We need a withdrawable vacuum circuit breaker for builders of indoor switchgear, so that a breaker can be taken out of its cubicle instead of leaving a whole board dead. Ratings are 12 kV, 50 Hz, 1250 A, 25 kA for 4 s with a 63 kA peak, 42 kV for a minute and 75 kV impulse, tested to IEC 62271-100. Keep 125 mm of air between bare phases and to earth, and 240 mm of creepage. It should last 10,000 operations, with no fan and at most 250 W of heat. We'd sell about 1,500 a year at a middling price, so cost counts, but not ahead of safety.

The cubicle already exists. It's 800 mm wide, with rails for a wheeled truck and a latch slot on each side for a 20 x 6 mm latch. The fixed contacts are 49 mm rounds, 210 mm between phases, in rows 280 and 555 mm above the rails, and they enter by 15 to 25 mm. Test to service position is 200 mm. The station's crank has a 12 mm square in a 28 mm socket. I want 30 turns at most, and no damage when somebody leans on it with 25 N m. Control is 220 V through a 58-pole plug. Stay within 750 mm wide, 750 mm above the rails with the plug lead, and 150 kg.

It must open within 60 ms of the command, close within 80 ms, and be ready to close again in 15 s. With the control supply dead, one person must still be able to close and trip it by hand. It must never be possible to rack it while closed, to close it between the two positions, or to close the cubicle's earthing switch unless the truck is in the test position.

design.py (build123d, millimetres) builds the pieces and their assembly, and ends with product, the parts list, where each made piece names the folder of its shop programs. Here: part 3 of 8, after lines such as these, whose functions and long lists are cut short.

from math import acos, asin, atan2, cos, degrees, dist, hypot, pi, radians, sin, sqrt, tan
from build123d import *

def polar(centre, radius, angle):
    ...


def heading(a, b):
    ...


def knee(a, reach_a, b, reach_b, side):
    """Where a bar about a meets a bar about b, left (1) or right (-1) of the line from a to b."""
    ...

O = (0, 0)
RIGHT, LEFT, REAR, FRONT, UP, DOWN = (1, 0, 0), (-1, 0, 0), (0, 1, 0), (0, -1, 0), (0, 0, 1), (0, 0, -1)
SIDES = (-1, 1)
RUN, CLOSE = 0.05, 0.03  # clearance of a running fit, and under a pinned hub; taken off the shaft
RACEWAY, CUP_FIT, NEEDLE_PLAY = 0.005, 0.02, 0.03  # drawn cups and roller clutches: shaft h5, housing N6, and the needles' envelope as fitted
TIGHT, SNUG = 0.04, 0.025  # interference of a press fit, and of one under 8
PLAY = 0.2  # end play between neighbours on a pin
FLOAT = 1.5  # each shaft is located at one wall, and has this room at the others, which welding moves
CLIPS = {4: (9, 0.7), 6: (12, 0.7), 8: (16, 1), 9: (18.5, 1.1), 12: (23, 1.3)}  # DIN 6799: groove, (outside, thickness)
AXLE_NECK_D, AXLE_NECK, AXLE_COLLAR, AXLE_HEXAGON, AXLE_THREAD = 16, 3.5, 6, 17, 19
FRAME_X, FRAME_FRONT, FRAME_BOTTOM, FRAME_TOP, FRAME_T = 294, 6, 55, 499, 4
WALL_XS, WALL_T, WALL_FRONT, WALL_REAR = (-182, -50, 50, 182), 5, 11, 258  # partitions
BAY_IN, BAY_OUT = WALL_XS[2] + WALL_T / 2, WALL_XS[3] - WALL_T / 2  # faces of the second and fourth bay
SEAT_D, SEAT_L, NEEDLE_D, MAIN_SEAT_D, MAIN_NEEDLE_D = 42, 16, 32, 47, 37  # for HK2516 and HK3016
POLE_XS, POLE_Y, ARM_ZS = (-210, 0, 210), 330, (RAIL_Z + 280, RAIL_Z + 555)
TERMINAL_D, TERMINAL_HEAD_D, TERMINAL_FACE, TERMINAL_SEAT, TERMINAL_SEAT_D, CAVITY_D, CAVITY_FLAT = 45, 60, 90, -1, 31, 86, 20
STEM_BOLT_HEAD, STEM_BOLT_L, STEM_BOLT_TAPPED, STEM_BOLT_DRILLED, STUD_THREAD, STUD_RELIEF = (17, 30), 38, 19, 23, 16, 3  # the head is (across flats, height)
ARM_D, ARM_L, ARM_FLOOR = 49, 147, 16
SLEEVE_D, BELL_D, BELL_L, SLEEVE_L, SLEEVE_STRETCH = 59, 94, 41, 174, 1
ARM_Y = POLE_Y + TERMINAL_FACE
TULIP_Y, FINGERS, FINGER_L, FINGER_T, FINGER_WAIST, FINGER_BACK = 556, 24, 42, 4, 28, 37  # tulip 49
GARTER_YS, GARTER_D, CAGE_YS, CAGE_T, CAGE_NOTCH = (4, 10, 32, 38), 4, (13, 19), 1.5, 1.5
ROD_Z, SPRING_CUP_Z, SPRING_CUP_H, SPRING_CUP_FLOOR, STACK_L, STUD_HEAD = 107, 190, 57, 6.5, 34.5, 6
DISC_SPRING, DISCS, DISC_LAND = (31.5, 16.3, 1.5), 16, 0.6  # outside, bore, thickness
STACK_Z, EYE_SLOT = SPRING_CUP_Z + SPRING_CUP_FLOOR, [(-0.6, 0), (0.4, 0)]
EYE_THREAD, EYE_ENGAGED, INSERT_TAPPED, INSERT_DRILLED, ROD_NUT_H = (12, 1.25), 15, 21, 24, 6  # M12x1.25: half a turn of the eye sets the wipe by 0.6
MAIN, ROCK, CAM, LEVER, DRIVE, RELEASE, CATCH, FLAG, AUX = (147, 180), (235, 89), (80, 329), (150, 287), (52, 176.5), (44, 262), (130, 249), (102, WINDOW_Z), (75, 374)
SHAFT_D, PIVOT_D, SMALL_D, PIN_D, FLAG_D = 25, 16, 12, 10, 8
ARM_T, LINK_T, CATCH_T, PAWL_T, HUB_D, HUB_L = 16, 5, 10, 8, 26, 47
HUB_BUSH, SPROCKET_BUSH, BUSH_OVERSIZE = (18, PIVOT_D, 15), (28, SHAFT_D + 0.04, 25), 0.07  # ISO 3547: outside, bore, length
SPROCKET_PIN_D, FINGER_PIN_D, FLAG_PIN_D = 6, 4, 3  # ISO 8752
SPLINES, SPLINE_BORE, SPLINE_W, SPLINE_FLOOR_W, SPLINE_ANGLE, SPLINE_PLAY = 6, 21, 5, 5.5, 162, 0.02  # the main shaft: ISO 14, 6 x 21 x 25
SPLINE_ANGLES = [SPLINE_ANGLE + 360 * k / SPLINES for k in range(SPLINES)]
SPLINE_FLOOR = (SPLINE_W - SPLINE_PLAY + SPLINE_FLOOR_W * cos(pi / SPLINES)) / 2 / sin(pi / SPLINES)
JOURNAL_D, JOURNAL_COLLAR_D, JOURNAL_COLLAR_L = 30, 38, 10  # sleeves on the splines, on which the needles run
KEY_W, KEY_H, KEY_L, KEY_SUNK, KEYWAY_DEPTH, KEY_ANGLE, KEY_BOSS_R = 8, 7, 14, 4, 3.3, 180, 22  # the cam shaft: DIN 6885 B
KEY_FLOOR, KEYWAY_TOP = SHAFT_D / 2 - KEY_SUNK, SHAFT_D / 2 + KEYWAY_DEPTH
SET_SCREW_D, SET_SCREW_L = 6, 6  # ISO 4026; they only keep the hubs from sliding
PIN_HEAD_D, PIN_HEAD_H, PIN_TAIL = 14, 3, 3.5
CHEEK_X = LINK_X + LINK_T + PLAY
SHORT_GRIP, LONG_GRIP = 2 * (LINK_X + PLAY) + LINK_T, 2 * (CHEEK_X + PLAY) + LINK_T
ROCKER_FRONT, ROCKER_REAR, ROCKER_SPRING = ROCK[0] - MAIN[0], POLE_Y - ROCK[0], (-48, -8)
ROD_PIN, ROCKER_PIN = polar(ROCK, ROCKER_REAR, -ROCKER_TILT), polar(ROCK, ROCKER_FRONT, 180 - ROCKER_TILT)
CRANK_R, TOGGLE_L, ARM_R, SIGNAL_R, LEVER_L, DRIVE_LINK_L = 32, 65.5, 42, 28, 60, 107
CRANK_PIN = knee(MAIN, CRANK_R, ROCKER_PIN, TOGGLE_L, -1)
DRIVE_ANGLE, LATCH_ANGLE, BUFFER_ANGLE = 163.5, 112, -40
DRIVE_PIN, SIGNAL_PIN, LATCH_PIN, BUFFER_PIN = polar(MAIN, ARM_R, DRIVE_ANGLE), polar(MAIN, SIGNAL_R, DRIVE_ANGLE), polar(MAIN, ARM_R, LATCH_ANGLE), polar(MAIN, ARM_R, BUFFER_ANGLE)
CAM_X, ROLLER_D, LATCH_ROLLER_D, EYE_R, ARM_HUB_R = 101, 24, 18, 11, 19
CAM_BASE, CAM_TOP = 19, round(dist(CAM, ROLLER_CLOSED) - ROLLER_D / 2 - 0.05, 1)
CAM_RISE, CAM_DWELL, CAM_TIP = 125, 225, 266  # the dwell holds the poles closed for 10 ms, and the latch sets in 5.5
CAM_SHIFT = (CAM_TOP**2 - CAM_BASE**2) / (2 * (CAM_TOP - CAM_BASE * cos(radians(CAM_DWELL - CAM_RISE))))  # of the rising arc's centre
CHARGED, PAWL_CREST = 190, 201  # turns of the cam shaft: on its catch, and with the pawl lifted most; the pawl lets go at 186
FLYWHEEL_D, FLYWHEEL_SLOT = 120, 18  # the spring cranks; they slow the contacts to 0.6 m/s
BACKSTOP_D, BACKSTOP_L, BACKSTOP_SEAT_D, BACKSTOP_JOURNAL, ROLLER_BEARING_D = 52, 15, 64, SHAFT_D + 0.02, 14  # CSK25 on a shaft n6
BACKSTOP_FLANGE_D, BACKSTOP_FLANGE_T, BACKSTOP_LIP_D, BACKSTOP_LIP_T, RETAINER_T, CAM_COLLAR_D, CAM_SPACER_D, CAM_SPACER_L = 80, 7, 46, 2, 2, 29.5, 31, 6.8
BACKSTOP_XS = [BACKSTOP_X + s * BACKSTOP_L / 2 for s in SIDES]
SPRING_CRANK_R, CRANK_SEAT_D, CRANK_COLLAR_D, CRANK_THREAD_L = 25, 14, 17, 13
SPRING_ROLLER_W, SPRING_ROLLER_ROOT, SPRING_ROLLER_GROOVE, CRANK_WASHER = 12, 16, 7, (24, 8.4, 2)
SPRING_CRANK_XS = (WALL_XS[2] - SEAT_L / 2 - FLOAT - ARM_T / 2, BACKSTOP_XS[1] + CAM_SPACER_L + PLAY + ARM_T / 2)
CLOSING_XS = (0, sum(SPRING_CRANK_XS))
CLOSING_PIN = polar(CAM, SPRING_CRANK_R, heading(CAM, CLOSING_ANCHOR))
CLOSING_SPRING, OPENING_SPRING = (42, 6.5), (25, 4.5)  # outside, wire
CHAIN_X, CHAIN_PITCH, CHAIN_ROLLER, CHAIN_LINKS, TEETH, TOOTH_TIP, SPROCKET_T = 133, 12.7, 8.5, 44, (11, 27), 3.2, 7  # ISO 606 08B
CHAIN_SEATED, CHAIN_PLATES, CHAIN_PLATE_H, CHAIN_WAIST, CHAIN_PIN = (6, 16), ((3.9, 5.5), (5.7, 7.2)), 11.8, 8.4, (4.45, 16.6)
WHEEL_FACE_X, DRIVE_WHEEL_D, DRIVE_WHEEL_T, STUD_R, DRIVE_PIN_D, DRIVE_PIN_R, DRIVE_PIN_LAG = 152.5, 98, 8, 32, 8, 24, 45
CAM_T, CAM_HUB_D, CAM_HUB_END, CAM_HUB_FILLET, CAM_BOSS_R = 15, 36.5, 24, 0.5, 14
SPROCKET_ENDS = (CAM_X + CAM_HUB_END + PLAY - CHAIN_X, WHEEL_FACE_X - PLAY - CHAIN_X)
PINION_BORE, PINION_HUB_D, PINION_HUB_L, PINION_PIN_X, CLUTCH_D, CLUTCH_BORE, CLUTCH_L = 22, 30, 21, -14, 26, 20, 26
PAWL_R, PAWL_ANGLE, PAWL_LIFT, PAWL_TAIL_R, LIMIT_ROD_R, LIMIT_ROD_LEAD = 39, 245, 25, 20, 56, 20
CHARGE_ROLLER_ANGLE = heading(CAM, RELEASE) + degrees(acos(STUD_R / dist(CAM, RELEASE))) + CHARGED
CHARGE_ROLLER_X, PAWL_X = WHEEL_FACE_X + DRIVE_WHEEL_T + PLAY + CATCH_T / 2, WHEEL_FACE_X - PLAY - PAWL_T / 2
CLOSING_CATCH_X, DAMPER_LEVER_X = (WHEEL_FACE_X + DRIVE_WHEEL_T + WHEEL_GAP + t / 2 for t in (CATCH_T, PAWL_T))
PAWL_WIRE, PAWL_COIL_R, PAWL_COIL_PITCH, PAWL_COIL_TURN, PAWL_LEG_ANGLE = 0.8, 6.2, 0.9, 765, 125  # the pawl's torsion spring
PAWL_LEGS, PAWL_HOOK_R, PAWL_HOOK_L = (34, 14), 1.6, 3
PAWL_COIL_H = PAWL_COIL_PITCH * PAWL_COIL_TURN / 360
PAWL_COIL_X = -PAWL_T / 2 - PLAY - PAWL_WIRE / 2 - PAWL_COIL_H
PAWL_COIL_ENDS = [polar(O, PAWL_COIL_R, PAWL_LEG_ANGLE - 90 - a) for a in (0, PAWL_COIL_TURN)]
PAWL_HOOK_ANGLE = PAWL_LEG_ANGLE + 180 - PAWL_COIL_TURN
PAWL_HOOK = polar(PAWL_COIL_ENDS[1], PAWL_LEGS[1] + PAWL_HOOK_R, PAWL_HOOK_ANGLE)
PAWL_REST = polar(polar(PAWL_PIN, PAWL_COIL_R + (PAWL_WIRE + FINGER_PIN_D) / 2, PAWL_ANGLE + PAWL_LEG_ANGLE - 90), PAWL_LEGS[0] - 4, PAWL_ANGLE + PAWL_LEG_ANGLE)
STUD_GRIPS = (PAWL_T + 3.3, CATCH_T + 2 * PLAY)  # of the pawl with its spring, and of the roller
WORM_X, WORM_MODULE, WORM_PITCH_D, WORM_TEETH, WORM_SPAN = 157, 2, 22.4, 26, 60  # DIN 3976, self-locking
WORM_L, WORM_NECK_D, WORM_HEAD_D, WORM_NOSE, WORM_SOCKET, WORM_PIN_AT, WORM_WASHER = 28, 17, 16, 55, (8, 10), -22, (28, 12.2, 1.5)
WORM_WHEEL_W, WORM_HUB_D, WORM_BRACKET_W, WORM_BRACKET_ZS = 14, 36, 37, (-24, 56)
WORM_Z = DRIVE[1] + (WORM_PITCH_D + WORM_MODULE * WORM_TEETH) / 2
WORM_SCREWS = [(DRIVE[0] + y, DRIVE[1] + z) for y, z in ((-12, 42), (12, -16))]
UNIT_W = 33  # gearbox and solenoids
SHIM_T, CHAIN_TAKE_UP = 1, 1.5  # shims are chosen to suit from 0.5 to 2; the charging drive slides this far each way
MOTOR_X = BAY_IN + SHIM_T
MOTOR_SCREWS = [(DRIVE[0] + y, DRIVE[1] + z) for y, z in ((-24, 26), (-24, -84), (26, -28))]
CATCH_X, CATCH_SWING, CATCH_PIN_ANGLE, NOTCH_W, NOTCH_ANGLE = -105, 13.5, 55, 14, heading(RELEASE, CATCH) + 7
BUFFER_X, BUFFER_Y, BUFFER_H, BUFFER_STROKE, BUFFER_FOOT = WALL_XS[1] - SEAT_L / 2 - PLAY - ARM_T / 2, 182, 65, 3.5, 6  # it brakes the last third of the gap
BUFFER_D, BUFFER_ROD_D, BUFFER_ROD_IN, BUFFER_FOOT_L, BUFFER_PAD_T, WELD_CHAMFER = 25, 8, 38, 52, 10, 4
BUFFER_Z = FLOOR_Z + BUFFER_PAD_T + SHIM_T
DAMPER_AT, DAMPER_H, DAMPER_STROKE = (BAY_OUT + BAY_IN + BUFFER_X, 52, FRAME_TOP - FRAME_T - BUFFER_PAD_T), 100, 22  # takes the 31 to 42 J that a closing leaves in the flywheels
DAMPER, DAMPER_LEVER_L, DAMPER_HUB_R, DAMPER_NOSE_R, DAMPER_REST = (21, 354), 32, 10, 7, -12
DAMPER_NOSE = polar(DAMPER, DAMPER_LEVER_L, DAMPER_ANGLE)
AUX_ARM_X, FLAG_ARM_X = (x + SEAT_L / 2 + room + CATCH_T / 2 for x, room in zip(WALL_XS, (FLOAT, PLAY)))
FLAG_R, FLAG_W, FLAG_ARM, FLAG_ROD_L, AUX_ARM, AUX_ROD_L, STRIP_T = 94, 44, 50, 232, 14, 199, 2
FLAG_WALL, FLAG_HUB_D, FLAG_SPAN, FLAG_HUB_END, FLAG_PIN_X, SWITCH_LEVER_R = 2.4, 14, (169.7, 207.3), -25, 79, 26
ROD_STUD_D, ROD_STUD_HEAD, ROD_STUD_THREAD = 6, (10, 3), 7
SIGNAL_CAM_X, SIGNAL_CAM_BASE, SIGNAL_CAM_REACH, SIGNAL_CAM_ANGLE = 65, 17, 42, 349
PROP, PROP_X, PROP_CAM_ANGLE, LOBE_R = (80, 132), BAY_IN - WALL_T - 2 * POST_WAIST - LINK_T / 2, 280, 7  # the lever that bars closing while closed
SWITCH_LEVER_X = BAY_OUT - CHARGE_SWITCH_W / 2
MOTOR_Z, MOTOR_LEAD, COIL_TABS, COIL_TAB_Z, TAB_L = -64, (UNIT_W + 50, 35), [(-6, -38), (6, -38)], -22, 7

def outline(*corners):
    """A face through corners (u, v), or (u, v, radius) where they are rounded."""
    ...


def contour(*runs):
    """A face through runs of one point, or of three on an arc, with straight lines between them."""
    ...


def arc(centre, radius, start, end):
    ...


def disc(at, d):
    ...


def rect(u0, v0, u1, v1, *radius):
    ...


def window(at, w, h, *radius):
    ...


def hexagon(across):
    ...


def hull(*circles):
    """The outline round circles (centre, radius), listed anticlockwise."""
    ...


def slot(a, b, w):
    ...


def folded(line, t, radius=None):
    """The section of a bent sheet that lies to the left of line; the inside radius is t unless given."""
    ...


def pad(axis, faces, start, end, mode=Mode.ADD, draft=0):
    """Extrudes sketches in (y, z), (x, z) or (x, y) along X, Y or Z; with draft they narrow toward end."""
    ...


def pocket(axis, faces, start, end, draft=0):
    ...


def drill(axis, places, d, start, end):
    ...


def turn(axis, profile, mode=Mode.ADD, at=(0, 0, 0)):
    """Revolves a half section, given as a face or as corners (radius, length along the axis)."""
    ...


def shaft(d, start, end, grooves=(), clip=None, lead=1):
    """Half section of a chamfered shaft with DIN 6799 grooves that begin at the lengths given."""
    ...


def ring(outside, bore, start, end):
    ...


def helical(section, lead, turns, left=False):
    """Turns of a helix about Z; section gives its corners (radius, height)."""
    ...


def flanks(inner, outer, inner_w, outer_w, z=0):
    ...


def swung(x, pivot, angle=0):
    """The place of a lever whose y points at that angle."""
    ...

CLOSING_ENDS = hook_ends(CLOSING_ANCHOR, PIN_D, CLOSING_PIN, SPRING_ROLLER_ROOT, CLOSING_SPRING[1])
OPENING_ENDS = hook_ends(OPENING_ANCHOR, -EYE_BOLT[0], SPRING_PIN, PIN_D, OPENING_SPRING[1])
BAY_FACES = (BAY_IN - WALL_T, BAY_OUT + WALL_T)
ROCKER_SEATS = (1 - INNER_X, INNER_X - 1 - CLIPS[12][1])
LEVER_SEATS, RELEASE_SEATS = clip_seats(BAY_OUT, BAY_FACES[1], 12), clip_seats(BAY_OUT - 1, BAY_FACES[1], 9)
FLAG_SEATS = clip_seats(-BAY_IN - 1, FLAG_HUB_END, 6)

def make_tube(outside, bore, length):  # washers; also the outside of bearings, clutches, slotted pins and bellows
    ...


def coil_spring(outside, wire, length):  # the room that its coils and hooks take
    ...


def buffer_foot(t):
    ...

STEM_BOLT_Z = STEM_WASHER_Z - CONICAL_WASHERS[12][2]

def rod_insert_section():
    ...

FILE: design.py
def cup_outside(z, top):
    return [(0, z), (20, z, 5), (20, z + 14), (18.5, z + 14), (18.5, z + 22), (20, z + 22), (20, top)]


def make_insulating_rod():
    cup = SPRING_CUP_Z - ROD_Z
    top = cup + SPRING_CUP_H - 13
    sheds = [p for z, below, above in ((36, 17, 17), (56, 17, 17), (76, 17, 25), (96, 25, 25), (116, 25, 25)) for p in ((below, z - 4, 2), (35, z - 2, 1.5), (35, z + 2, 1.5), (above, z + 4, 2))]
    with BuildPart() as part:
        turn("Z", [(0, 0), (17, 0, 2), *sheds, (25, top, 2), (0, top)])
        turn("Z", rod_insert_section(), Mode.SUBTRACT)
        turn("Z", [*cup_outside(cup, top), (0, top)], Mode.SUBTRACT)
    return part.part


def make_rod_insert():
    with BuildPart() as part:
        turn("Z", rod_insert_section())
        drill("Z", [O], EYE_THREAD[0], 0, INSERT_TAPPED)
        drill("Z", [O], 10.8, 0, INSERT_DRILLED)
    return part.part


EYE_TOP, EYE_TIP = 10, ROD_Z + EYE_ENGAGED - round(ROD_PIN[1])


def make_rod_eye():
    r = EYE_THREAD[0] / 2
    with BuildPart() as part:
        turn("Z", [(0, -12), (12, -12), (13, -11), (13, EYE_TOP - 1), (12, EYE_TOP), (r, EYE_TOP), (r, EYE_TIP - 1), (r - 1, EYE_TIP), (0, EYE_TIP)])
        pocket("X", slot(*EYE_SLOT, PIN_D), -13, 13)  # room for the rocker's arc
    return part.part


CAP_SEAT = SPRING_CUP_FLOOR + STACK_L + STUD_HEAD
CUP_THREAD, CUP_CORE_D, CUP_PILOT, PUSH_STUD_D, STUD_FLATS = (35, 1.5), 33.4, 3, 18, 16  # M35x1.5


def make_spring_cup():
    major, minor, run_out = CUP_THREAD[0] / 2, CUP_CORE_D / 2, CAP_SEAT + CUP_PILOT - 0.5
    with BuildPart() as part:
        turn("Z", [*cup_outside(0, SPRING_CUP_H), (major, SPRING_CUP_H), (major, run_out), (minor, run_out), (minor, CAP_SEAT), (16, CAP_SEAT), (16, SPRING_CUP_FLOOR), (0, SPRING_CUP_FLOOR)])
    return part.part


def make_contact_spring():
    """Discs face to face; they bear on each other at rim and bore in turn."""
    (outside, bore, t), pitch = DISC_SPRING, STACK_L / DISCS
    with BuildPart() as part:
        turn("Z", ring(outside, bore, 0, STACK_L))
        for k in range(DISCS + 1):
            mouth, land = (outside / 2, bore / 2 + DISC_LAND) if k % 2 else (bore / 2, outside / 2 - DISC_LAND)
            turn("Z", [(land, k * pitch), *[(mouth, k * pitch + s * (pitch - t)) for s in SIDES]], Mode.SUBTRACT)
    return part.part


def stud_section(play=0):
    return (disc(O, PUSH_STUD_D + play) & window(O, STUD_FLATS + play, 2 * PUSH_STUD_D)).face()


def make_cup_nut():
    """Its flats turn the push stud, so that the insulating rod screws the stud into the stem bolt."""
    high, r, mouth = SPRING_CUP_H - CAP_SEAT, CUP_THREAD[0] / 2, PUSH_STUD_D / 2 + 0.5
    with BuildPart() as part:
        turn("Z", [(0, mouth), (mouth, 0), (r - 1, 0), (r - 1, CUP_PILOT), (r, CUP_PILOT + 1), (r, high - 0.5), (r - 0.5, high), (0, high)])
        pocket("Z", stud_section(), 0, high)
    return part.part


STUD_Z = STACK_Z + STACK_L
STUD_SHOULDER = STEM_BOLT_Z - STEM_BOLT_HEAD[1] - STUD_Z


def make_push_stud():
    tip = STUD_SHOULDER + STUD_THREAD
    with BuildPart() as part:
        turn("Z", [(0, -27), (7, -27), (8, -26), (8, 0), (15.9, 0), (15.9, STUD_HEAD), (4.7, STUD_HEAD), (4.7, STUD_SHOULDER + STUD_RELIEF), (6, STUD_SHOULDER + STUD_RELIEF),
                   (6, tip - 1), (5, tip), (0, tip)])  # M12
        pad("Z", stud_section(-2 * RUN), STUD_HEAD, STUD_SHOULDER)
    return part.part


def make_contact_arm():
    r, groove = ARM_D / 2, TULIP_Y + 5 - ARM_Y
    with BuildPart() as part:
        turn("Y", [(8.5, 0), (TERMINAL_D / 2, 0), (r, 2), (r, groove - 3), (r - 1, groove - 1.5), (r - 1, groove + 1.5), (r, groove + 3), (r, ARM_L, 1), (16, ARM_L), (16, ARM_FLOOR), (8.5, ARM_FLOOR)])
    return part.part


def make_arm_sleeve():
    bell, r, wall, bore = SLEEVE_L - BELL_L - 4, BELL_D / 2, 4, (ARM_D - SLEEVE_STRETCH) / 2
    with BuildPart() as part:
        turn("Y", [(bore, 0), (SLEEVE_D / 2, 0), (SLEEVE_D / 2, bell, 6), (r, bell + 4, 7), (r, SLEEVE_L, 1.5), (r - wall, SLEEVE_L, 1.5),
                   (r - wall, bell + 7, 3), (bore, bell + 4)])
    return part.part


def make_tulip_finger():
    """Bridges the arm's groove and the cubicle's fixed contact of 49; z = 0 is the tulip's axis."""
    tip, waist, back = ARM_D / 2 - 1, FINGER_WAIST, FINGER_BACK
    with BuildPart() as part:
        pad("X", outline((0, waist), (4, tip, 2), (6, tip, 2), (11, waist, 2), (FINGER_L - 20, waist, 2), (FINGER_L - 17, tip, 2), (FINGER_L - 8, tip, 4),
                         (FINGER_L, waist + 1, 1), (FINGER_L, back, 1), (0, back, 1)), -FINGER_T / 2, FINGER_T / 2)
        drill("X", [(y, back) for y in GARTER_YS], GARTER_D, -FINGER_T / 2, FINGER_T / 2)
        pocket("X", [rect(y - 0.1, tip, y + CAGE_T + 0.1, waist + CAGE_NOTCH + 0.1) for y in CAGE_YS], -FINGER_T / 2, FINGER_T / 2)
    return part.part


def make_tulip_cage():
    with BuildPart() as part:
        turn("Y", ring(70, ARM_D + 2, 0, CAGE_T))
        pocket("Y", [Rot(0, 0, 360 * k / FINGERS) * rect(-FINGER_T / 2 - 0.1, FINGER_WAIST + CAGE_NOTCH, FINGER_T / 2 + 0.1, 40) for k in range(FINGERS)], 0, CAGE_T)
    return part.part


def make_garter_spring():
    with BuildPart() as part:
        turn("Y", disc((FINGER_BACK + 0.05, 0), GARTER_D))
    return part.part


# ---------------------------------------------------------------- linkage

LATCH_ARM_X = CATCH_X + CATCH_T / 2 + PLAY + ARM_T / 2
CRANK_ANGLE = heading(MAIN, CRANK_PIN)
SIGNAL_ARMS = [(FLAG_ARM_X, DRIVE_ANGLE), (AUX_ARM_X, DRIVE_ANGLE)]
CRANK_LAND, JOURNAL_LAND, ARM_LANDS = SPLINE_ANGLES[5], SPLINE_ANGLES[0], [SPLINE_ANGLES[k] for k in (2, 1, 1)]  # the splines on which their set screws bear
JOURNALS = [(WALL_XS[0], -1), (WALL_XS[2], 1), (WALL_XS[3], 1)]  # with the side of each collar; at the second wall two arms shut a plain ring in, and locate the shaft
JOURNAL_COLLAR_X = SEAT_L / 2 + FLOAT
JOURNAL_SCREW_X = JOURNAL_COLLAR_X + JOURNAL_COLLAR_L / 2


def cross_holes(seats, d):
    """Holes for cross pins, square to the arms at (x, angle)."""
    with Locations(*[swung(x, O, angle) for x, angle in seats]):
        Cylinder(d / 2, 100, mode=Mode.SUBTRACT)


def round_corners(places, radius):
    """Fillets the edges along x that lie nearest to the places (y, z)."""
    across = edges().filter_by(Axis.X)
    fillet([across.sort_by_distance((0, *at))[0] for at in places], radius)


def set_screw_hole(x, angle, reach):  # M6
    with Locations(swung(x, O, angle - 90)):
        Cylinder(SET_SCREW_D / 2, reach, align=(Align.CENTER, Align.CENTER, Align.MIN), mode=Mode.SUBTRACT)


def splined_bore(angle):
    """For an arm that stands at that angle on the main shaft."""
    tip, root = (degrees(asin(SPLINE_W / d)) for d in (SHAFT_D, SPLINE_BORE))
    lands = [a - angle for a in SPLINE_ANGLES]
    return contour(*[run for a in lands for run in (arc(O, SHAFT_D / 2, a - tip, a + tip), arc(O, SPLINE_BORE / 2, a + root, a + 360 / SPLINES - root))])


def keyway(start, end, angle=KEY_ANGLE):
    pocket("X", Rot(0, 0, angle) * rect(0, -KEY_W / 2, KEYWAY_TOP, KEY_W / 2), start, end)


def make_main_shaft():
    """Splined from end to end; the hubs centre on its ground lands."""
    ends, half = (POLE_XS[0] - 14, POLE_XS[2] + 14), 180 / SPLINES
    low, high = [(SPLINE_FLOOR, s * SPLINE_FLOOR_W / 2) for s in SIDES]
    groove = outline(low, polar(low, SPLINE_W, -half), polar(high, SPLINE_W, half), high)
    with BuildPart() as part:
        turn("X", shaft(SHAFT_D - SPLINE_PLAY, *ends))
        pocket("X", [Rot(0, 0, a + half) * groove for a in SPLINE_ANGLES], *ends)
        cross_holes([*SIGNAL_ARMS, (PROP_X, PROP_CAM_ANGLE)], FINGER_PIN_D)
    return part.part


def make_journal_sleeve():
    """The inner race of a needle bearing; x = 0 is the middle of the wall."""
    bore, r, collar, start, step = SHAFT_D / 2, (JOURNAL_D - RACEWAY) / 2, JOURNAL_COLLAR_D / 2, -JOURNAL_COLLAR_X, JOURNAL_COLLAR_X
    end = step + JOURNAL_COLLAR_L
    with BuildPart() as part:
        turn("X", [(bore, start + 0.5), (bore + 0.5, start), (r - 0.5, start), (r, start + 1), (r, step - UNDERCUT_L), (r - 0.5, step - UNDERCUT_L + 0.8), (r - 0.5, step, 0.6),
                   (collar - 0.5, step), (collar, step + 0.5), (collar, end - 0.5), (collar - 0.5, end), (bore + 0.5, end), (bore, end - 0.5)])
        set_screw_hole(JOURNAL_SCREW_X, 0, collar)
    return part.part


def arm(reach, t, hub_r, eye_r, eye, pin):
    """A light lever that is cross-pinned on a shaft of 25."""
    with BuildPart() as part:
        pad("X", hull((O, hub_r), ((reach, 0), eye_r)), -t / 2, t / 2)
        pocket("X", [disc(O, SHAFT_D)] + [disc((reach, 0), d) for d in eye], -t / 2, t / 2)
        cross_holes([O], pin)
    return part.part


def splined_arm(reach, angle, land, eye=True):
    """At 135 N m its six flanks bear 80 MPa."""
    with BuildPart() as part:
        pad("X", hull((O, ARM_HUB_R), ((reach, 0), EYE_R)), -ARM_T / 2, ARM_T / 2)
        pocket("X", splined_bore(angle), -ARM_T / 2, ARM_T / 2)
        if eye:
            drill("X", [(reach, 0)], PIN_D, -ARM_T / 2, ARM_T / 2)
        set_screw_hole(0, land - angle, ARM_HUB_R)
    return part.part


def make_pole_crank():
    return splined_arm(CRANK_R, CRANK_ANGLE, CRANK_LAND)


def make_drive_arm():
    return splined_arm(ARM_R, DRIVE_ANGLE, ARM_LANDS[0])


def make_latch_arm():
    return splined_arm(ARM_R, LATCH_ANGLE, ARM_LANDS[1])


def make_buffer_arm():
    return splined_arm(ARM_R, BUFFER_ANGLE, ARM_LANDS[2], eye=False)


def make_signal_arm():
    return arm(SIGNAL_R, CATCH_T, 17, 7, [4], FINGER_PIN_D)  # M4


def make_spring_crank():
    """A flywheel; its slot lets the set screw in that bears on the key."""
    with BuildPart() as part:
        pad("X", disc(O, FLYWHEEL_D), -ARM_T / 2, ARM_T / 2)
        pocket("X", Rot(0, 0, CRANK_KEY_ANGLE) * rect(KEY_BOSS_R, -FLYWHEEL_SLOT / 2, FLYWHEEL_D, FLYWHEEL_SLOT / 2, 4), -ARM_T / 2, ARM_T / 2)
        pocket("X", [disc(O, SHAFT_D), disc((SPRING_CRANK_R, 0), CRANK_SEAT_D)], -ARM_T / 2, ARM_T / 2)
        keyway(-ARM_T / 2, ARM_T / 2, CRANK_KEY_ANGLE)
        set_screw_hole(0, CRANK_KEY_ANGLE, KEY_BOSS_R)
    return part.part


def make_signal_cam():
    return arm(SIGNAL_CAM_REACH - LOBE_R, CATCH_T, SIGNAL_CAM_BASE, LOBE_R, [], FINGER_PIN_D)


def link(length, t, w, hole):
    with BuildPart() as part:
        pad("X", slot(O, (length, 0), w), -t / 2, t / 2)
        drill("X", [O, (length, 0)], hole, -t / 2, t / 2)
    return part.part


def make_toggle_link():
    return link(TOGGLE_L, LINK_T, 2 * EYE_R, PIN_D)


def make_drive_link():
    return link(DRIVE_LINK_L, LINK_T, 2 * EYE_R, PIN_D)


def make_flag_rod():
    return link(FLAG_ROD_L, STRIP_T, 12, ROD_STUD_D + 0.2)


def make_switch_rod():
    return link(AUX_ROD_L, STRIP_T, 12, ROD_STUD_D + 0.2)


def make_rocker_plate():
    front, rear = (-ROCKER_FRONT, 0), (ROCKER_REAR, 0)
    with BuildPart() as part:
        pad("X", hull((front, 12), (ROCKER_SPRING, 12), ((0, -2), 20), (rear, 12), ((0, 1), 20)), -LINK_T / 2, LINK_T / 2)
        drill("X", [O], HUB_D, -LINK_T / 2, LINK_T / 2)
        drill("X", [front, rear, ROCKER_SPRING], PIN_D, -LINK_T / 2, LINK_T / 2)
    return part.part


def make_lever_plate():
    with BuildPart() as part:
        pad("X", hull((O, 19), ((LEVER_L, 0), EYE_R)), -LINK_T / 2, LINK_T / 2)
        pocket("X", [disc(O, HUB_D), disc((LEVER_L, 0), PIN_D)], -LINK_T / 2, LINK_T / 2)
    return part.part


def roller(outside, bore, width):
    with BuildPart() as part:
        turn("X", ring(outside, bore, -width / 2, width / 2))
        chamfer(part.edges().filter_by(GeomType.CIRCLE), 0.5)
    return part.part


def make_lever_hub():
    """Two plates are welded against its shoulders."""
    shoulder, r, bore = CHEEK_X - LINK_T / 2, (HUB_D - PLAY) / 2, HUB_BUSH[0] / 2
    half = [(r + 2, shoulder), (r, shoulder), (r, HUB_L / 2 - 0.5), (r - 0.5, HUB_L / 2), (bore + 0.5, HUB_L / 2), (bore, HUB_L / 2 - 0.5)]
    with BuildPart() as part:
        turn("X", half + [(u, -v) for u, v in half[::-1]])
    return part.part


def make_cam_roller():
    return roller(ROLLER_D, PIN_D, ARM_T)


def make_latch_roller():
    return roller(LATCH_ROLLER_D, PIN_D, CATCH_T)


def make_charge_roller():
    """Runs on needles, so that 25 N at the solenoid draw the closing catch from under it."""
    return roller(LATCH_ROLLER_D, ROLLER_BEARING_D - CUP_FIT, CATCH_T)


def headed_pin(grip):
    shank = shaft(PIN_D - RUN, -grip - PIN_TAIL, 0, [-grip - CLIPS[8][1]], 8)[:-3]
    with BuildPart() as part:
        turn("Z", [*shank, ((PIN_D - RUN) / 2, 0, 0.5), (PIN_HEAD_D / 2, 0, 0.3), (PIN_HEAD_D / 2, PIN_HEAD_H, 0.8), (0, PIN_HEAD_H)])
    return part.part


def make_long_pin():
    return headed_pin(LONG_GRIP)


def make_short_pin():
    return headed_pin(SHORT_GRIP)


def stud(grip, under):
    """A pivot that is pressed into the drive wheel below z = 0 and takes a clip above what it carries."""
    r = PIN_D / 2
    with BuildPart() as part:
        turn("Z", shaft(PIN_D - under, -1, grip + 2.6, [grip], 8, 0.4))
        turn("Z", [(0, -DRIVE_WHEEL_T), (r - 0.4, -DRIVE_WHEEL_T), (r + TIGHT / 2, 1 - DRIVE_WHEEL_T), (r + TIGHT / 2, 0), (0, 0)])
    return part.part


def make_pawl_stud():
    return stud(STUD_GRIPS[0], RUN)


def make_wheel_stud():
    return stud(STUD_GRIPS[1], RACEWAY)


def make_rod_stud():
    """Bronze shoulder screw on which a signal rod turns."""
    (across, high), r, shoulder, tip = ROD_STUD_HEAD, ROD_STUD_D / 2, STRIP_T + 2 * PLAY, -ROD_STUD_THREAD
    with BuildPart() as part:
        turn("Z", [(0, tip), (1.5, tip), (2, tip + 0.5), (2, -1.2), (1.5, -1.2), (1.5, 0), (r, 0), (r, shoulder), (0, shoulder)])  # M4
        pad("Z", hexagon(across), shoulder, shoulder + high)
    return part.part


def axle(d, faces, past, seats, clip, axis="X"):
    """Its ends stand past the outer faces of what bears it."""
    with BuildPart() as part:
        turn(axis, shaft(d - RUN, faces[0] - past, faces[1] + past, seats, clip, 0.5))
    return part.part


def make_rocker_shaft():
    return axle(PIVOT_D, (-FRAME_X, FRAME_X), 0, ROCKER_SEATS, 12)


def make_lever_shaft():
    return axle(PIVOT_D, BAY_FACES, 4, LEVER_SEATS, 12)


FLAG_PINS = [(FLAG_PIN_X, 180), (SWITCH_LEVER_X, 180)]

def make_flag_shaft():
    """Turns with the charge flag and the switch lever; the position flag rides on it."""
    plain = axle(FLAG_D, (-BAY_IN, BAY_FACES[1]), 4.5, FLAG_SEATS, 6)
    with BuildPart() as part:
        add(plain)
        cross_holes(FLAG_PINS, FLAG_PIN_D)
    return part.part


def make_opening_spring():
    return coil_spring(*OPENING_SPRING, dist(*OPENING_ENDS))


def make_buffer_case(high, room):
    """room is how far the rod can go in from where it is drawn."""
    with BuildPart() as part:
        buffer_foot(BUFFER_FOOT)
        turn("Z", [(0, BUFFER_FOOT), (BUFFER_D / 2, BUFFER_FOOT), (BUFFER_D / 2, high, 1), (0, high)])
        drill("Z", [O], BUFFER_ROD_D + 0.1, high - BUFFER_ROD_IN - room, high)
    return part.part


def make_buffer_rod():
    cap = BUFFER_PIN[1] - EYE_R - BUFFER_Z - BUFFER_H
    with BuildPart() as part:
        turn("Z", [(0, -BUFFER_ROD_IN), (BUFFER_ROD_D / 2, -BUFFER_ROD_IN), (BUFFER_ROD_D / 2, 0), (10, 0), (10, cap, 1), (0, cap)])
    return part.part


def make_damper_rod():
    with BuildPart() as part:
        turn("Z", shaft(BUFFER_ROD_D, -BUFFER_ROD_IN, DAMPER_AT[2] - DAMPER_H - DAMPER_NOSE[1] - DAMPER_NOSE_R, lead=0.5))
    return part.part


def make_damper_lever():
    """Once the poles are closed, the charge roller drives its nose up against the damper, which stops the cam shaft with the springs slack. The next charge rolls on under it."""
    with BuildPart() as part:
        pad("X", hull((O, DAMPER_HUB_R), ((DAMPER_LEVER_L, 0), DAMPER_NOSE_R)), -PAWL_T / 2, PAWL_T / 2)
        drill("X", [O], PIN_D, -PAWL_T / 2, PAWL_T / 2)
    return part.part


DAMPER_COLLAR, DAMPER_THREAD = BAY_OUT - DAMPER_LEVER_X - PAWL_T / 2 - PLAY, 17
DAMPER_CLIP = DAMPER_COLLAR + PAWL_T + 2 * PLAY


def make_damper_stud():
    with BuildPart() as part:
        turn("Z", shaft(PIN_D - RUN, 0.5 - WALL_T, DAMPER_CLIP + 2.6, [DAMPER_CLIP], 8, 0.4))
        pad("Z", hexagon(AXLE_HEXAGON), 0, DAMPER_COLLAR)
        turn("Z", shaft(8, -DAMPER_THREAD, 0))  # M8
    return part.part


# ---------------------------------------------------------------- charging drive

CAM_SCREW_X, WHEEL_SCREW_X, WHEEL_SCREW_ANGLE = CAM_X + 14, WHEEL_FACE_X + DRIVE_WHEEL_T + 6.5, KEY_ANGLE + 90
CRANK_KEY_ANGLE = KEY_ANGLE - heading(CAM, CLOSING_PIN)
SPRING_CRANKS = [(x, heading(CAM, CLOSING_PIN)) for x in SPRING_CRANK_XS]
WHEEL_HUB_X = BACKSTOP_XS[0] - BACKSTOP_LIP_T - 0.5
CAM_COLLAR_XS, UNDERCUT_L = (WHEEL_HUB_X + PLAY, BACKSTOP_XS[0]), 2.5
KEY_XS = [SPRING_CRANK_XS[0] - 1, SPRING_CRANK_XS[1] + 1, CAM_SCREW_X - 3, WHEEL_FACE_X + KEY_L / 2]  # of both cranks, the cam and the drive wheel
KEY_SEATS = [(x - KEY_L / 2 - left, x + KEY_L / 2 + right) for x, left, right in zip(KEY_XS, (KEY_W, 0, 0, 0), (0, KEY_W, 0, 0))]  # the cranks' run out at the shaft's ends


def make_cam_shaft():
    """The backstop is pressed on against its collar, which has an undercut for the grinding wheel on each side."""
    r, journal, collar, neck, (left, right) = (SHAFT_D - RACEWAY) / 2, BACKSTOP_JOURNAL / 2, CAM_COLLAR_D / 2, SHAFT_D / 2 - 0.5, CAM_COLLAR_XS
    ends = shaft(2 * r, SPRING_CRANK_XS[0] - 9, SPRING_CRANK_XS[1] + 9)
    with BuildPart() as part:
        turn("X", [*ends[:3], (r, left - UNDERCUT_L), (neck, left - UNDERCUT_L + 0.8), (neck, left, 0.6), (collar, left), (collar, right), (neck, right, 0.6), (neck, right + UNDERCUT_L - 0.8),
                   (journal, right + UNDERCUT_L), (journal, BACKSTOP_XS[1]), (r, BACKSTOP_XS[1]), *ends[3:]])
        pocket("Y", [slot((start, 0), (end, 0), KEY_W) for start, end in KEY_SEATS], -KEY_FLOOR, -SHAFT_D)
        cross_holes([(SIGNAL_CAM_X, SIGNAL_CAM_ANGLE)], FINGER_PIN_D)
    return part.part


def make_closing_cam():
    """One arc rises from the base circle and runs tangentially into the dwell; the back is undercut, so that the roller can return."""
    centre = polar(O, CAM_SHIFT, CAM_DWELL)
    with BuildPart() as part:
        pad("X", contour(arc(O, CAM_BASE, CAM_TIP - 365, CAM_RISE), arc(centre, CAM_TOP - CAM_SHIFT, heading(centre, polar(O, CAM_BASE, CAM_RISE)), CAM_DWELL),
                         arc(O, CAM_TOP, CAM_DWELL, CAM_TIP)), -CAM_T / 2, CAM_T / 2)
        fillet(part.edges().filter_by(Axis.X).sort_by_distance((0, *polar(O, CAM_BASE, CAM_TIP - 5)))[0], 6.5)
        fillet(part.edges().filter_by(Axis.X).sort_by_distance((0, *polar(O, CAM_TOP, CAM_TIP)))[0], 1)
        round_corners([polar(O, CAM_BASE, CAM_RISE)], 10)
        pad("X", hull((O, CAM_HUB_D / 2), (polar(O, KEY_BOSS_R - CAM_BOSS_R, KEY_ANGLE), CAM_BOSS_R)), CAM_T / 2, CAM_HUB_END)  # thicker over the keyway
        fillet(part.faces().filter_by(Axis.X).sort_by(Axis.X)[1].inner_wires()[0].edges(), CAM_HUB_FILLET)
        drill("X", [O], SHAFT_D, -CAM_T / 2, CAM_HUB_END)
        keyway(-CAM_T / 2, CAM_HUB_END)
        set_screw_hole(CAM_SCREW_X - CAM_X, KEY_ANGLE, KEY_BOSS_R)
    return part.part


def cam_turn(swing):
    """How far past the charged position the cam has turned when it has driven the main shaft through that angle."""
    at = knee(LEVER, LEVER_L, polar(MAIN, ARM_R, DRIVE_ANGLE + swing), DRIVE_LINK_L, -1)
    centre = knee(CAM, CAM_SHIFT, at, CAM_TOP - CAM_SHIFT + (ROLLER_D + PLAY) / 2, 1)
    return (CAM_DWELL - heading(CAM, centre) - CHARGED) % 360


def make_drive_wheel():
    end, bore, r, t = WHEEL_HUB_X - WHEEL_FACE_X, SHAFT_D / 2, DRIVE_WHEEL_D / 2, DRIVE_WHEEL_T
    with BuildPart() as part:
        turn("X", [(bore, 0.5), (bore + 0.5, 0), (r - 0.5, 0), (r, 0.5), (r, t - 0.5), (r - 0.5, t), (ARM_HUB_R, t, 1), (ARM_HUB_R, end - 0.5), (ARM_HUB_R - 0.5, end), (bore + 0.5, end), (bore, end - 0.5)])
        drill("X", [polar(O, PAWL_R, PAWL_ANGLE), polar(O, STUD_R, CHARGE_ROLLER_ANGLE)], PIN_D, 0, t)
        drill("X", [(PAWL_REST[0] - CAM[0], PAWL_REST[1] - CAM[1])], FINGER_PIN_D, 0, t)
        keyway(0, end)
        set_screw_hole(WHEEL_SCREW_X - WHEEL_FACE_X, WHEEL_SCREW_ANGLE, ARM_HUB_R)
    return part.part


def make_pawl():
    """The sprocket's pin pushes its nose; the limit rod presses its tail and lifts the nose off. y points away from the shaft."""
    axis = (-PAWL_R, 0)
    pin, lifted = polar(axis, DRIVE_PIN_R, DRIVE_PIN_LAG), polar(axis, LIMIT_ROD_R - PIN_D / 2 - PAWL_TAIL_R, -LIMIT_ROD_LEAD)
    way, tail = heading(O, pin), polar(O, hypot(*lifted), heading(O, lifted) + PAWL_LIFT)
    with BuildPart() as part:
        pad("X", contour(arc(tail, PAWL_TAIL_R, -85, 30), arc(O, 9, 40, 65), arc(O, hypot(*pin) - 4 - RUN, way - 9, way + 15.5), [(-14, 6)], arc(O, 9, 170, 215), [(-6, -12)], [(-7, -31)]), -PAWL_T / 2, PAWL_T / 2)
        round_corners([polar(O, 9, 170), polar(O, 9, 215), (-14, 6), (-6, -12)], 6)
        round_corners([(-7, -31), polar(tail, PAWL_TAIL_R, -85)], 2)
        drill("X", [O], PIN_D, -PAWL_T / 2, PAWL_T / 2)
        drill("X", [polar(PAWL_HOOK, (2.5 - PAWL_WIRE) / 2 - 0.25, PAWL_HOOK_ANGLE - 120)], 2.5, -PAWL_T / 2, PAWL_T / 2)  # takes the spring's hook
    return part.part


def make_pawl_spring():
    """In the pawl's frame: one leg lies on a pin of the drive wheel, the other is hooked into the pawl's tail."""
    (first, last), top = PAWL_COIL_ENDS, PAWL_COIL_X + PAWL_COIL_H
    coil = [(PAWL_COIL_X + PAWL_COIL_PITCH * a / 360, *polar(O, PAWL_COIL_R, PAWL_LEG_ANGLE - 90 - a)) for a in (PAWL_COIL_TURN * k / 18 for k in range(19))]
    start, way = (PAWL_COIL_X, *polar(first, PAWL_LEGS[0], PAWL_LEG_ANGLE)), (0, *polar(O, -1, PAWL_LEG_ANGLE))
    with BuildPart() as part:
        with BuildLine():
            wire = Line(start, coil[0])
            for point in coil[1:]:
                wire = TangentArc(wire @ 1, point, tangent=wire % 1)
            FilletPolyline((top, *last), (top, *PAWL_HOOK), (top + PAWL_HOOK_R + PAWL_HOOK_L, *PAWL_HOOK), radius=PAWL_HOOK_R)
        with BuildSketch(Plane(start, RIGHT, way)):
            Circle(PAWL_WIRE / 2)
        sweep()
    return part.part


def make_limit_rod():
    reach, r = BAY_OUT - PAWL_X + PAWL_T / 2, PIN_D / 2
    with BuildPart() as part:
        turn("Z", [(0, -WALL_T), (r - 0.4, -WALL_T), (r + TIGHT / 2, 1 - WALL_T), (r + TIGHT / 2, 0), (8, 0), (8, 3.5), (7.5, 4), (r, 4, 1), (r, reach - 1), (r - 1, reach), (0, reach)])
    return part.part


SPRING_REACH = SPRING_CRANK_XS[0] - ARM_T / 2 - CLOSING_XS[0]
CRANK_JOURNAL = [SPRING_REACH + s * (SPRING_ROLLER_W / 2 + PLAY) for s in SIDES]


def make_crank_pin():
    """Pressed into its crank; the spring roller turns between collar and washer."""
    seat, collar, r, (start, end) = (CRANK_SEAT_D + TIGHT) / 2, CRANK_COLLAR_D / 2, (SMALL_D - RUN) / 2, CRANK_JOURNAL
    with BuildPart() as part:
        turn("Z", [(0, -ARM_T), (seat - 0.5, -ARM_T), (seat, 1 - ARM_T), (seat, 0), (collar, 0), (collar, start), (r, start, 0.4), (r, end), (0, end)])
        turn("Z", shaft(8, start, end + CRANK_THREAD_L))  # M8
    return part.part


def make_spring_roller():
    """The closing spring's hook lies in its groove."""
    plain, middle = roller(ROLLER_D, SMALL_D, SPRING_ROLLER_W), (SPRING_ROLLER_ROOT + SPRING_ROLLER_GROOVE) / 2
    with BuildPart() as part:
        add(plain)
        turn("X", slot((middle, 0), (ROLLER_D, 0), SPRING_ROLLER_GROOVE), Mode.SUBTRACT)
    return part.part


def make_closing_spring():
    return coil_spring(*CLOSING_SPRING, dist(*CLOSING_ENDS))


PITCH_RADII = [CHAIN_PITCH / 2 / sin(pi / n) for n in TEETH]


def chain_rollers():
    """Seated in the teeth of both sprockets, and evenly spaced along the two strands."""
    small, large = ([polar(at, r, heading(other, at) + (k - (count - 1) / 2) * 360 / teeth) for k in range(count)]
                    for at, other, r, teeth, count in zip((DRIVE, CAM), (CAM, DRIVE), PITCH_RADII, TEETH, CHAIN_SEATED))
    pitches = (CHAIN_LINKS - sum(CHAIN_SEATED)) // 2 + 1
    up, down = ([polar(a, dist(a, b) * k / pitches, heading(a, b)) for k in range(1, pitches)] for a, b in ((small[-1], large[0]), (large[-1], small[0])))
    return small + up + large + down


CHAIN_ROLLERS = chain_rollers()
TOOTH_GAPS = [heading(other, at) + 180 / teeth for at, other, teeth in zip((DRIVE, CAM), (CAM, DRIVE), TEETH)]
SPROCKET_PIN = polar(O, DRIVE_PIN_R, PAWL_ANGLE + DRIVE_PIN_LAG)


def sprocket_rim(radius):
    """Half section of the rim, thinned toward the tips of the teeth."""
    tip, side = radius + TOOTH_TIP, SPROCKET_T / 2
    return [(tip - 4, -side), (tip, 1 - side), (tip, side - 1), (tip - 4, side)]


def tooth_gaps(teeth, radius, first):
    """Roller seats with straight flanks, the first seat at that angle."""
    tips = [polar(O, radius + TOOTH_TIP, s * 0.86 * 180 / teeth) for s in SIDES]
    gap = contour([tips[0]], arc((radius, 0), CHAIN_ROLLER / 2 + 0.3, 242, 118), [tips[1]], [(radius + 2 * TOOTH_TIP, 0)])
    pocket("X", [Rot(0, 0, first + 360 * k / teeth) * gap for k in range(teeth)], -SPROCKET_T / 2, SPROCKET_T / 2)


def small_sprocket_blank():
    hub, bore, start, side = PINION_HUB_D / 2, PINION_BORE / 2, -PINION_HUB_L, SPROCKET_T / 2
    with BuildPart(mode=Mode.PRIVATE) as part:
        turn("X", [(bore, start + 0.5), (bore + 0.5, start), (hub - 0.5, start), (hub, start + 0.5), (hub, -side, 0.5), *sprocket_rim(PITCH_RADII[0]), (bore, side)])
    return part.part


def make_small_sprocket():
    with BuildPart() as part:
        add(small_sprocket_blank())
        tooth_gaps(TEETH[0], PITCH_RADII[0], TOOTH_GAPS[0])
        cross_holes([(PINION_PIN_X, 90)], SPROCKET_PIN_D)
    return part.part


def large_sprocket_blank():
    (start, end), side, bore, hub = SPROCKET_ENDS, SPROCKET_T / 2, SPROCKET_BUSH[0] / 2, ARM_HUB_R
    with BuildPart(mode=Mode.PRIVATE) as part:
        turn("X", [(bore, start + 0.5), (bore + 0.5, start), (33, start), (35, -side, 1), *sprocket_rim(PITCH_RADII[1]), (30, side, 0.5), (30, side + 5.5), (29.5, side + 6), (hub, side + 6, 0.5), (hub, end - 0.5), (hub - 0.5, end), (bore + 0.5, end), (bore, end - 0.5)])
    return part.part


def make_large_sprocket():
    """Runs free on the cam shaft; the wide boss seats the drive pin."""
    with BuildPart() as part:
        add(large_sprocket_blank())
        tooth_gaps(TEETH[1], PITCH_RADII[1], TOOTH_GAPS[1])
        drill("X", [SPROCKET_PIN], DRIVE_PIN_D, *SPROCKET_ENDS)
    return part.part


def make_drive_pin():
    with BuildPart() as part:
        turn("Z", shaft(DRIVE_PIN_D + TIGHT, SPROCKET_ENDS[0], SPROCKET_ENDS[1] - 0.6, lead=0.5))
    return part.part


def chain_plate(a, b):
    def end(at, way):
        r, waist = CHAIN_PLATE_H / 2, polar(polar(at, dist(a, b) / 2, way), CHAIN_WAIST / 2, way - 90)
        return arc(at, r, way + 55, way + 305), [polar(at, r, way - 55), waist, polar(polar(at, dist(a, b), way), r, way - 125)]

    return contour(*end(a, heading(a, b)), *end(b, heading(b, a)))


def make_chain():
    """Inner and outer links in turn, on riveted pins."""
    (pin, length), plates = CHAIN_PIN, [*map(chain_plate, CHAIN_ROLLERS, CHAIN_ROLLERS[1:] + CHAIN_ROLLERS[:1])]
    with BuildPart() as part:
        pad("X", [disc(at, pin) for at in CHAIN_ROLLERS], -length / 2, length / 2)
        pad("X", [disc(at, CHAIN_ROLLER) for at in CHAIN_ROLLERS], -CHAIN_PLATES[0][0], CHAIN_PLATES[0][0])
        for first, (inside, outside) in enumerate(CHAIN_PLATES):
            for s in SIDES:
                pad("X", plates[first::2], s * inside, s * outside)
    return part.part


COUPLING_X, COUPLING_L = MOTOR_X + UNIT_W + 3, 16
MOTOR_PIN_X = COUPLING_X + COUPLING_L / 2
DRIVE_STEPS = (CHAIN_X - PINION_HUB_L, WORM_X - CLUTCH_L / 2 - PLAY, BAY_OUT - WALL_T - 1 - PLAY, BAY_OUT - 0.5)
DRIVE_SEATS = (PINION_BORE - CLOSE, CLUTCH_BORE - RACEWAY, PIVOT_D - RUN)


def make_drive_shaft():
    """Its cup is pinned on the motor's shaft; the worm wheel's one-way clutch runs on the middle seat."""
    floor, bore, steps = COUPLING_X + COUPLING_L + 1, SMALL_D / 2, []
    for d, start, end in zip(DRIVE_SEATS, DRIVE_STEPS, DRIVE_STEPS[1:]):  # each seat begins with an undercut for the grinding wheel
        r = d / 2
        steps += [(r - 0.5, start, 0.6), (r - 0.5, start + UNDERCUT_L - 0.8), (r, start + UNDERCUT_L), (r, end - 0.3), (r - 0.3, end)]
    with BuildPart() as part:
        turn("X", [(0, floor), (bore, floor, 0.6), (bore, COUPLING_X + 0.5), (bore + 0.5, COUPLING_X), (12.5, COUPLING_X), (13, COUPLING_X + 0.5), (13, DRIVE_STEPS[0]), *steps, (0, DRIVE_STEPS[-1])])
        cross_holes([(CHAIN_X + PINION_PIN_X, 90)], SPROCKET_PIN_D)
        cross_holes([(MOTOR_PIN_X, 90)], FINGER_PIN_D)
    return part.part


def make_motor_case():
    """Flat gearbox with the motor beside its output; the origin is on the output's axis, on the mounting face."""
    motor = (0, 0, MOTOR_Z)
    with BuildPart() as part:
        pad("X", rect(-35, -98, 35, 38, 8), 0, UNIT_W)
        turn("X", [(0, UNIT_W), (32, UNIT_W), (32, UNIT_W + 8), (31, UNIT_W + 8), (31, UNIT_W + 68), (32, UNIT_W + 68), (32, UNIT_W + 84, 3), (12, UNIT_W + 84), (12, UNIT_W + 88), (0, UNIT_W + 88)], at=motor)
        pad("Y", disc((UNIT_W + 74, motor[2]), 11), -36, 36)  # brush caps
        pad("Y", disc((MOTOR_LEAD[0], MOTOR_Z), 10), 0, MOTOR_LEAD[1])  # outlet of the leads
        drill("X", [O], 12.1, UNIT_W - 20, UNIT_W)
        drill("X", [(y - DRIVE[0], z - DRIVE[1]) for y, z in MOTOR_SCREWS], 6, 0, 14)  # M6
    return part.part


def make_motor_shim():
    """Fills what the welded bay leaves beside the charging drive."""
    holes = [(y - DRIVE[0], z - DRIVE[1]) for y, z in MOTOR_SCREWS]
    with BuildPart() as part:
        pad("X", hull(*[(at, 8) for at in holes]), 0, SHIM_T)
        drill("X", holes, 6.6, 0, SHIM_T)
    return part.part


def make_motor_shaft():
    with BuildPart() as part:
        turn("X", shaft(12, UNIT_W - 20, COUPLING_X + COUPLING_L - MOTOR_X - PLAY, lead=0.5))
        cross_holes([(MOTOR_PIN_X - MOTOR_X, 90)], FINGER_PIN_D)
    return part.part


def make_worm_bracket():
    """The origin is on the drive shaft's axis, on the partition."""
    half, worm = WORM_SPAN / 2 + WALL_T, (WORM_X - BAY_OUT, WORM_Z - DRIVE[1])
    with BuildPart() as part:
        pad("Z", folded([(-WORM_BRACKET_W, -half), (0, -half), (0, half), (-WORM_BRACKET_W, half)], WALL_T), *WORM_BRACKET_ZS)
        drill("X", [O], PIVOT_D + 2, -WALL_T, 0)
        drill("X", [(y - DRIVE[0], z - DRIVE[1]) for y, z in WORM_SCREWS], 5, -WALL_T, 0)  # M5
        drill("Y", [worm], SMALL_D + 2, -half, half)
    return part.part


WORM_LEAD = pi * WORM_MODULE
WORM_ROOT_D, WORM_TIP_D, WORM_FLANK = WORM_PITCH_D - 2.5 * WORM_MODULE, WORM_PITCH_D + 2 * WORM_MODULE, 20
WORM_ROOT_W = 1.5  # leaves 0.34 of backlash
WORM_SHOULDER = -WORM_SPAN / 2 - WALL_T - WORM_WASHER[2] - PLAY


def worm_blank():
    end, neck = WORM_SPAN / 2 - 1 - PLAY, WORM_NECK_D / 2
    side = [(WORM_TIP_D / 2, WORM_L / 2 - WORM_MODULE), (neck, WORM_L / 2), (neck, end), (SMALL_D / 2, end)]
    with BuildPart(mode=Mode.PRIVATE) as part:
        turn("Z", side + [(r, -z) for r, z in side[::-1]])
    return part.part


def make_worm():
    """Single start, along z; its ends thrust on the flanges of the two bearings."""
    root, tip = WORM_ROOT_D / 2, WORM_TIP_D / 2
    with BuildPart() as part:
        add(worm_blank())
        for groove in helical(flanks(root, tip + 0.3, WORM_ROOT_W, WORM_ROOT_W + 2 * (tip + 0.3 - root) * tan(radians(WORM_FLANK))), WORM_LEAD, range(-3, 3)):
            add(groove, mode=Mode.SUBTRACT)
        drill("Y", [(0, WORM_PIN_AT)], FINGER_PIN_D, -tip, tip)
    return part.part


def make_worm_shaft():
    """Along z; the charging handle goes into its hexagon socket."""
    r, head, end, (across, deep) = (SMALL_D - CLOSE) / 2, WORM_HEAD_D / 2, WORM_SPAN / 2 + WALL_T + 1, WORM_SOCKET
    with BuildPart() as part:
        turn("Z", [(0, -WORM_NOSE), (head - 0.5, -WORM_NOSE), (head, 0.5 - WORM_NOSE), (head, WORM_SHOULDER), (r, WORM_SHOULDER), (r, end - 1), (r - 1, end), (0, end)])
        drill("Z", [O], across + 0.2, -WORM_NOSE, deep + 3 - WORM_NOSE)
        pocket("Z", hexagon(across + 0.1), -WORM_NOSE, deep - WORM_NOSE)
        drill("Y", [(0, WORM_PIN_AT)], FINGER_PIN_D, -head, head)
    return part.part


def make_worm_washer():
    return make_tube(*WORM_WASHER)


def make_worm_wheel():
    """Helical involute teeth at the worm's lead angle, along z."""
    m, r, width = WORM_MODULE, WORM_MODULE * WORM_TEETH / 2, WORM_WHEEL_W
    base, twist = r * cos(radians(20)), degrees(width * m / WORM_PITCH_D / r)

    def half_tooth(radius):
        pressure = acos(base / max(radius, base))
        return degrees((WORM_LEAD / 4 - 0.08) / r + tan(radians(20)) - radians(20) - tan(pressure) + pressure)

    runs = []
    for k in range(WORM_TEETH):
        a = 360 * k / WORM_TEETH - twist / 2
        up, down = ([polar(O, radius, a + s * half_tooth(radius)) for radius in (r - 1.25 * m, base, r, r + m)] for s in SIDES)
        runs += [up[:1], up[1:], down[:0:-1], down[:1]]
    with BuildPart() as part:
        add(Solid.extrude_linear_with_rotation(Pos(0, 0, -width / 2) * contour(*runs), (0, 0, -width / 2), (0, 0, width), twist))
        pad("Z", disc(O, WORM_HUB_D), -CLUTCH_L / 2, BAY_OUT - WALL_T - 1 - PLAY - WORM_X)
        drill("Z", [O], CLUTCH_D - CUP_FIT, -CLUTCH_L / 2, CLUTCH_L / 2)
        drill("Z", [O], CLUTCH_BORE + 1, 0, CLUTCH_L)
    return part.part


# ---------------------------------------------------------------- latches and signals

CLOSING_CATCH_ANGLE = heading(RELEASE, polar(CAM, STUD_R, CHARGE_ROLLER_ANGLE - CHARGED))
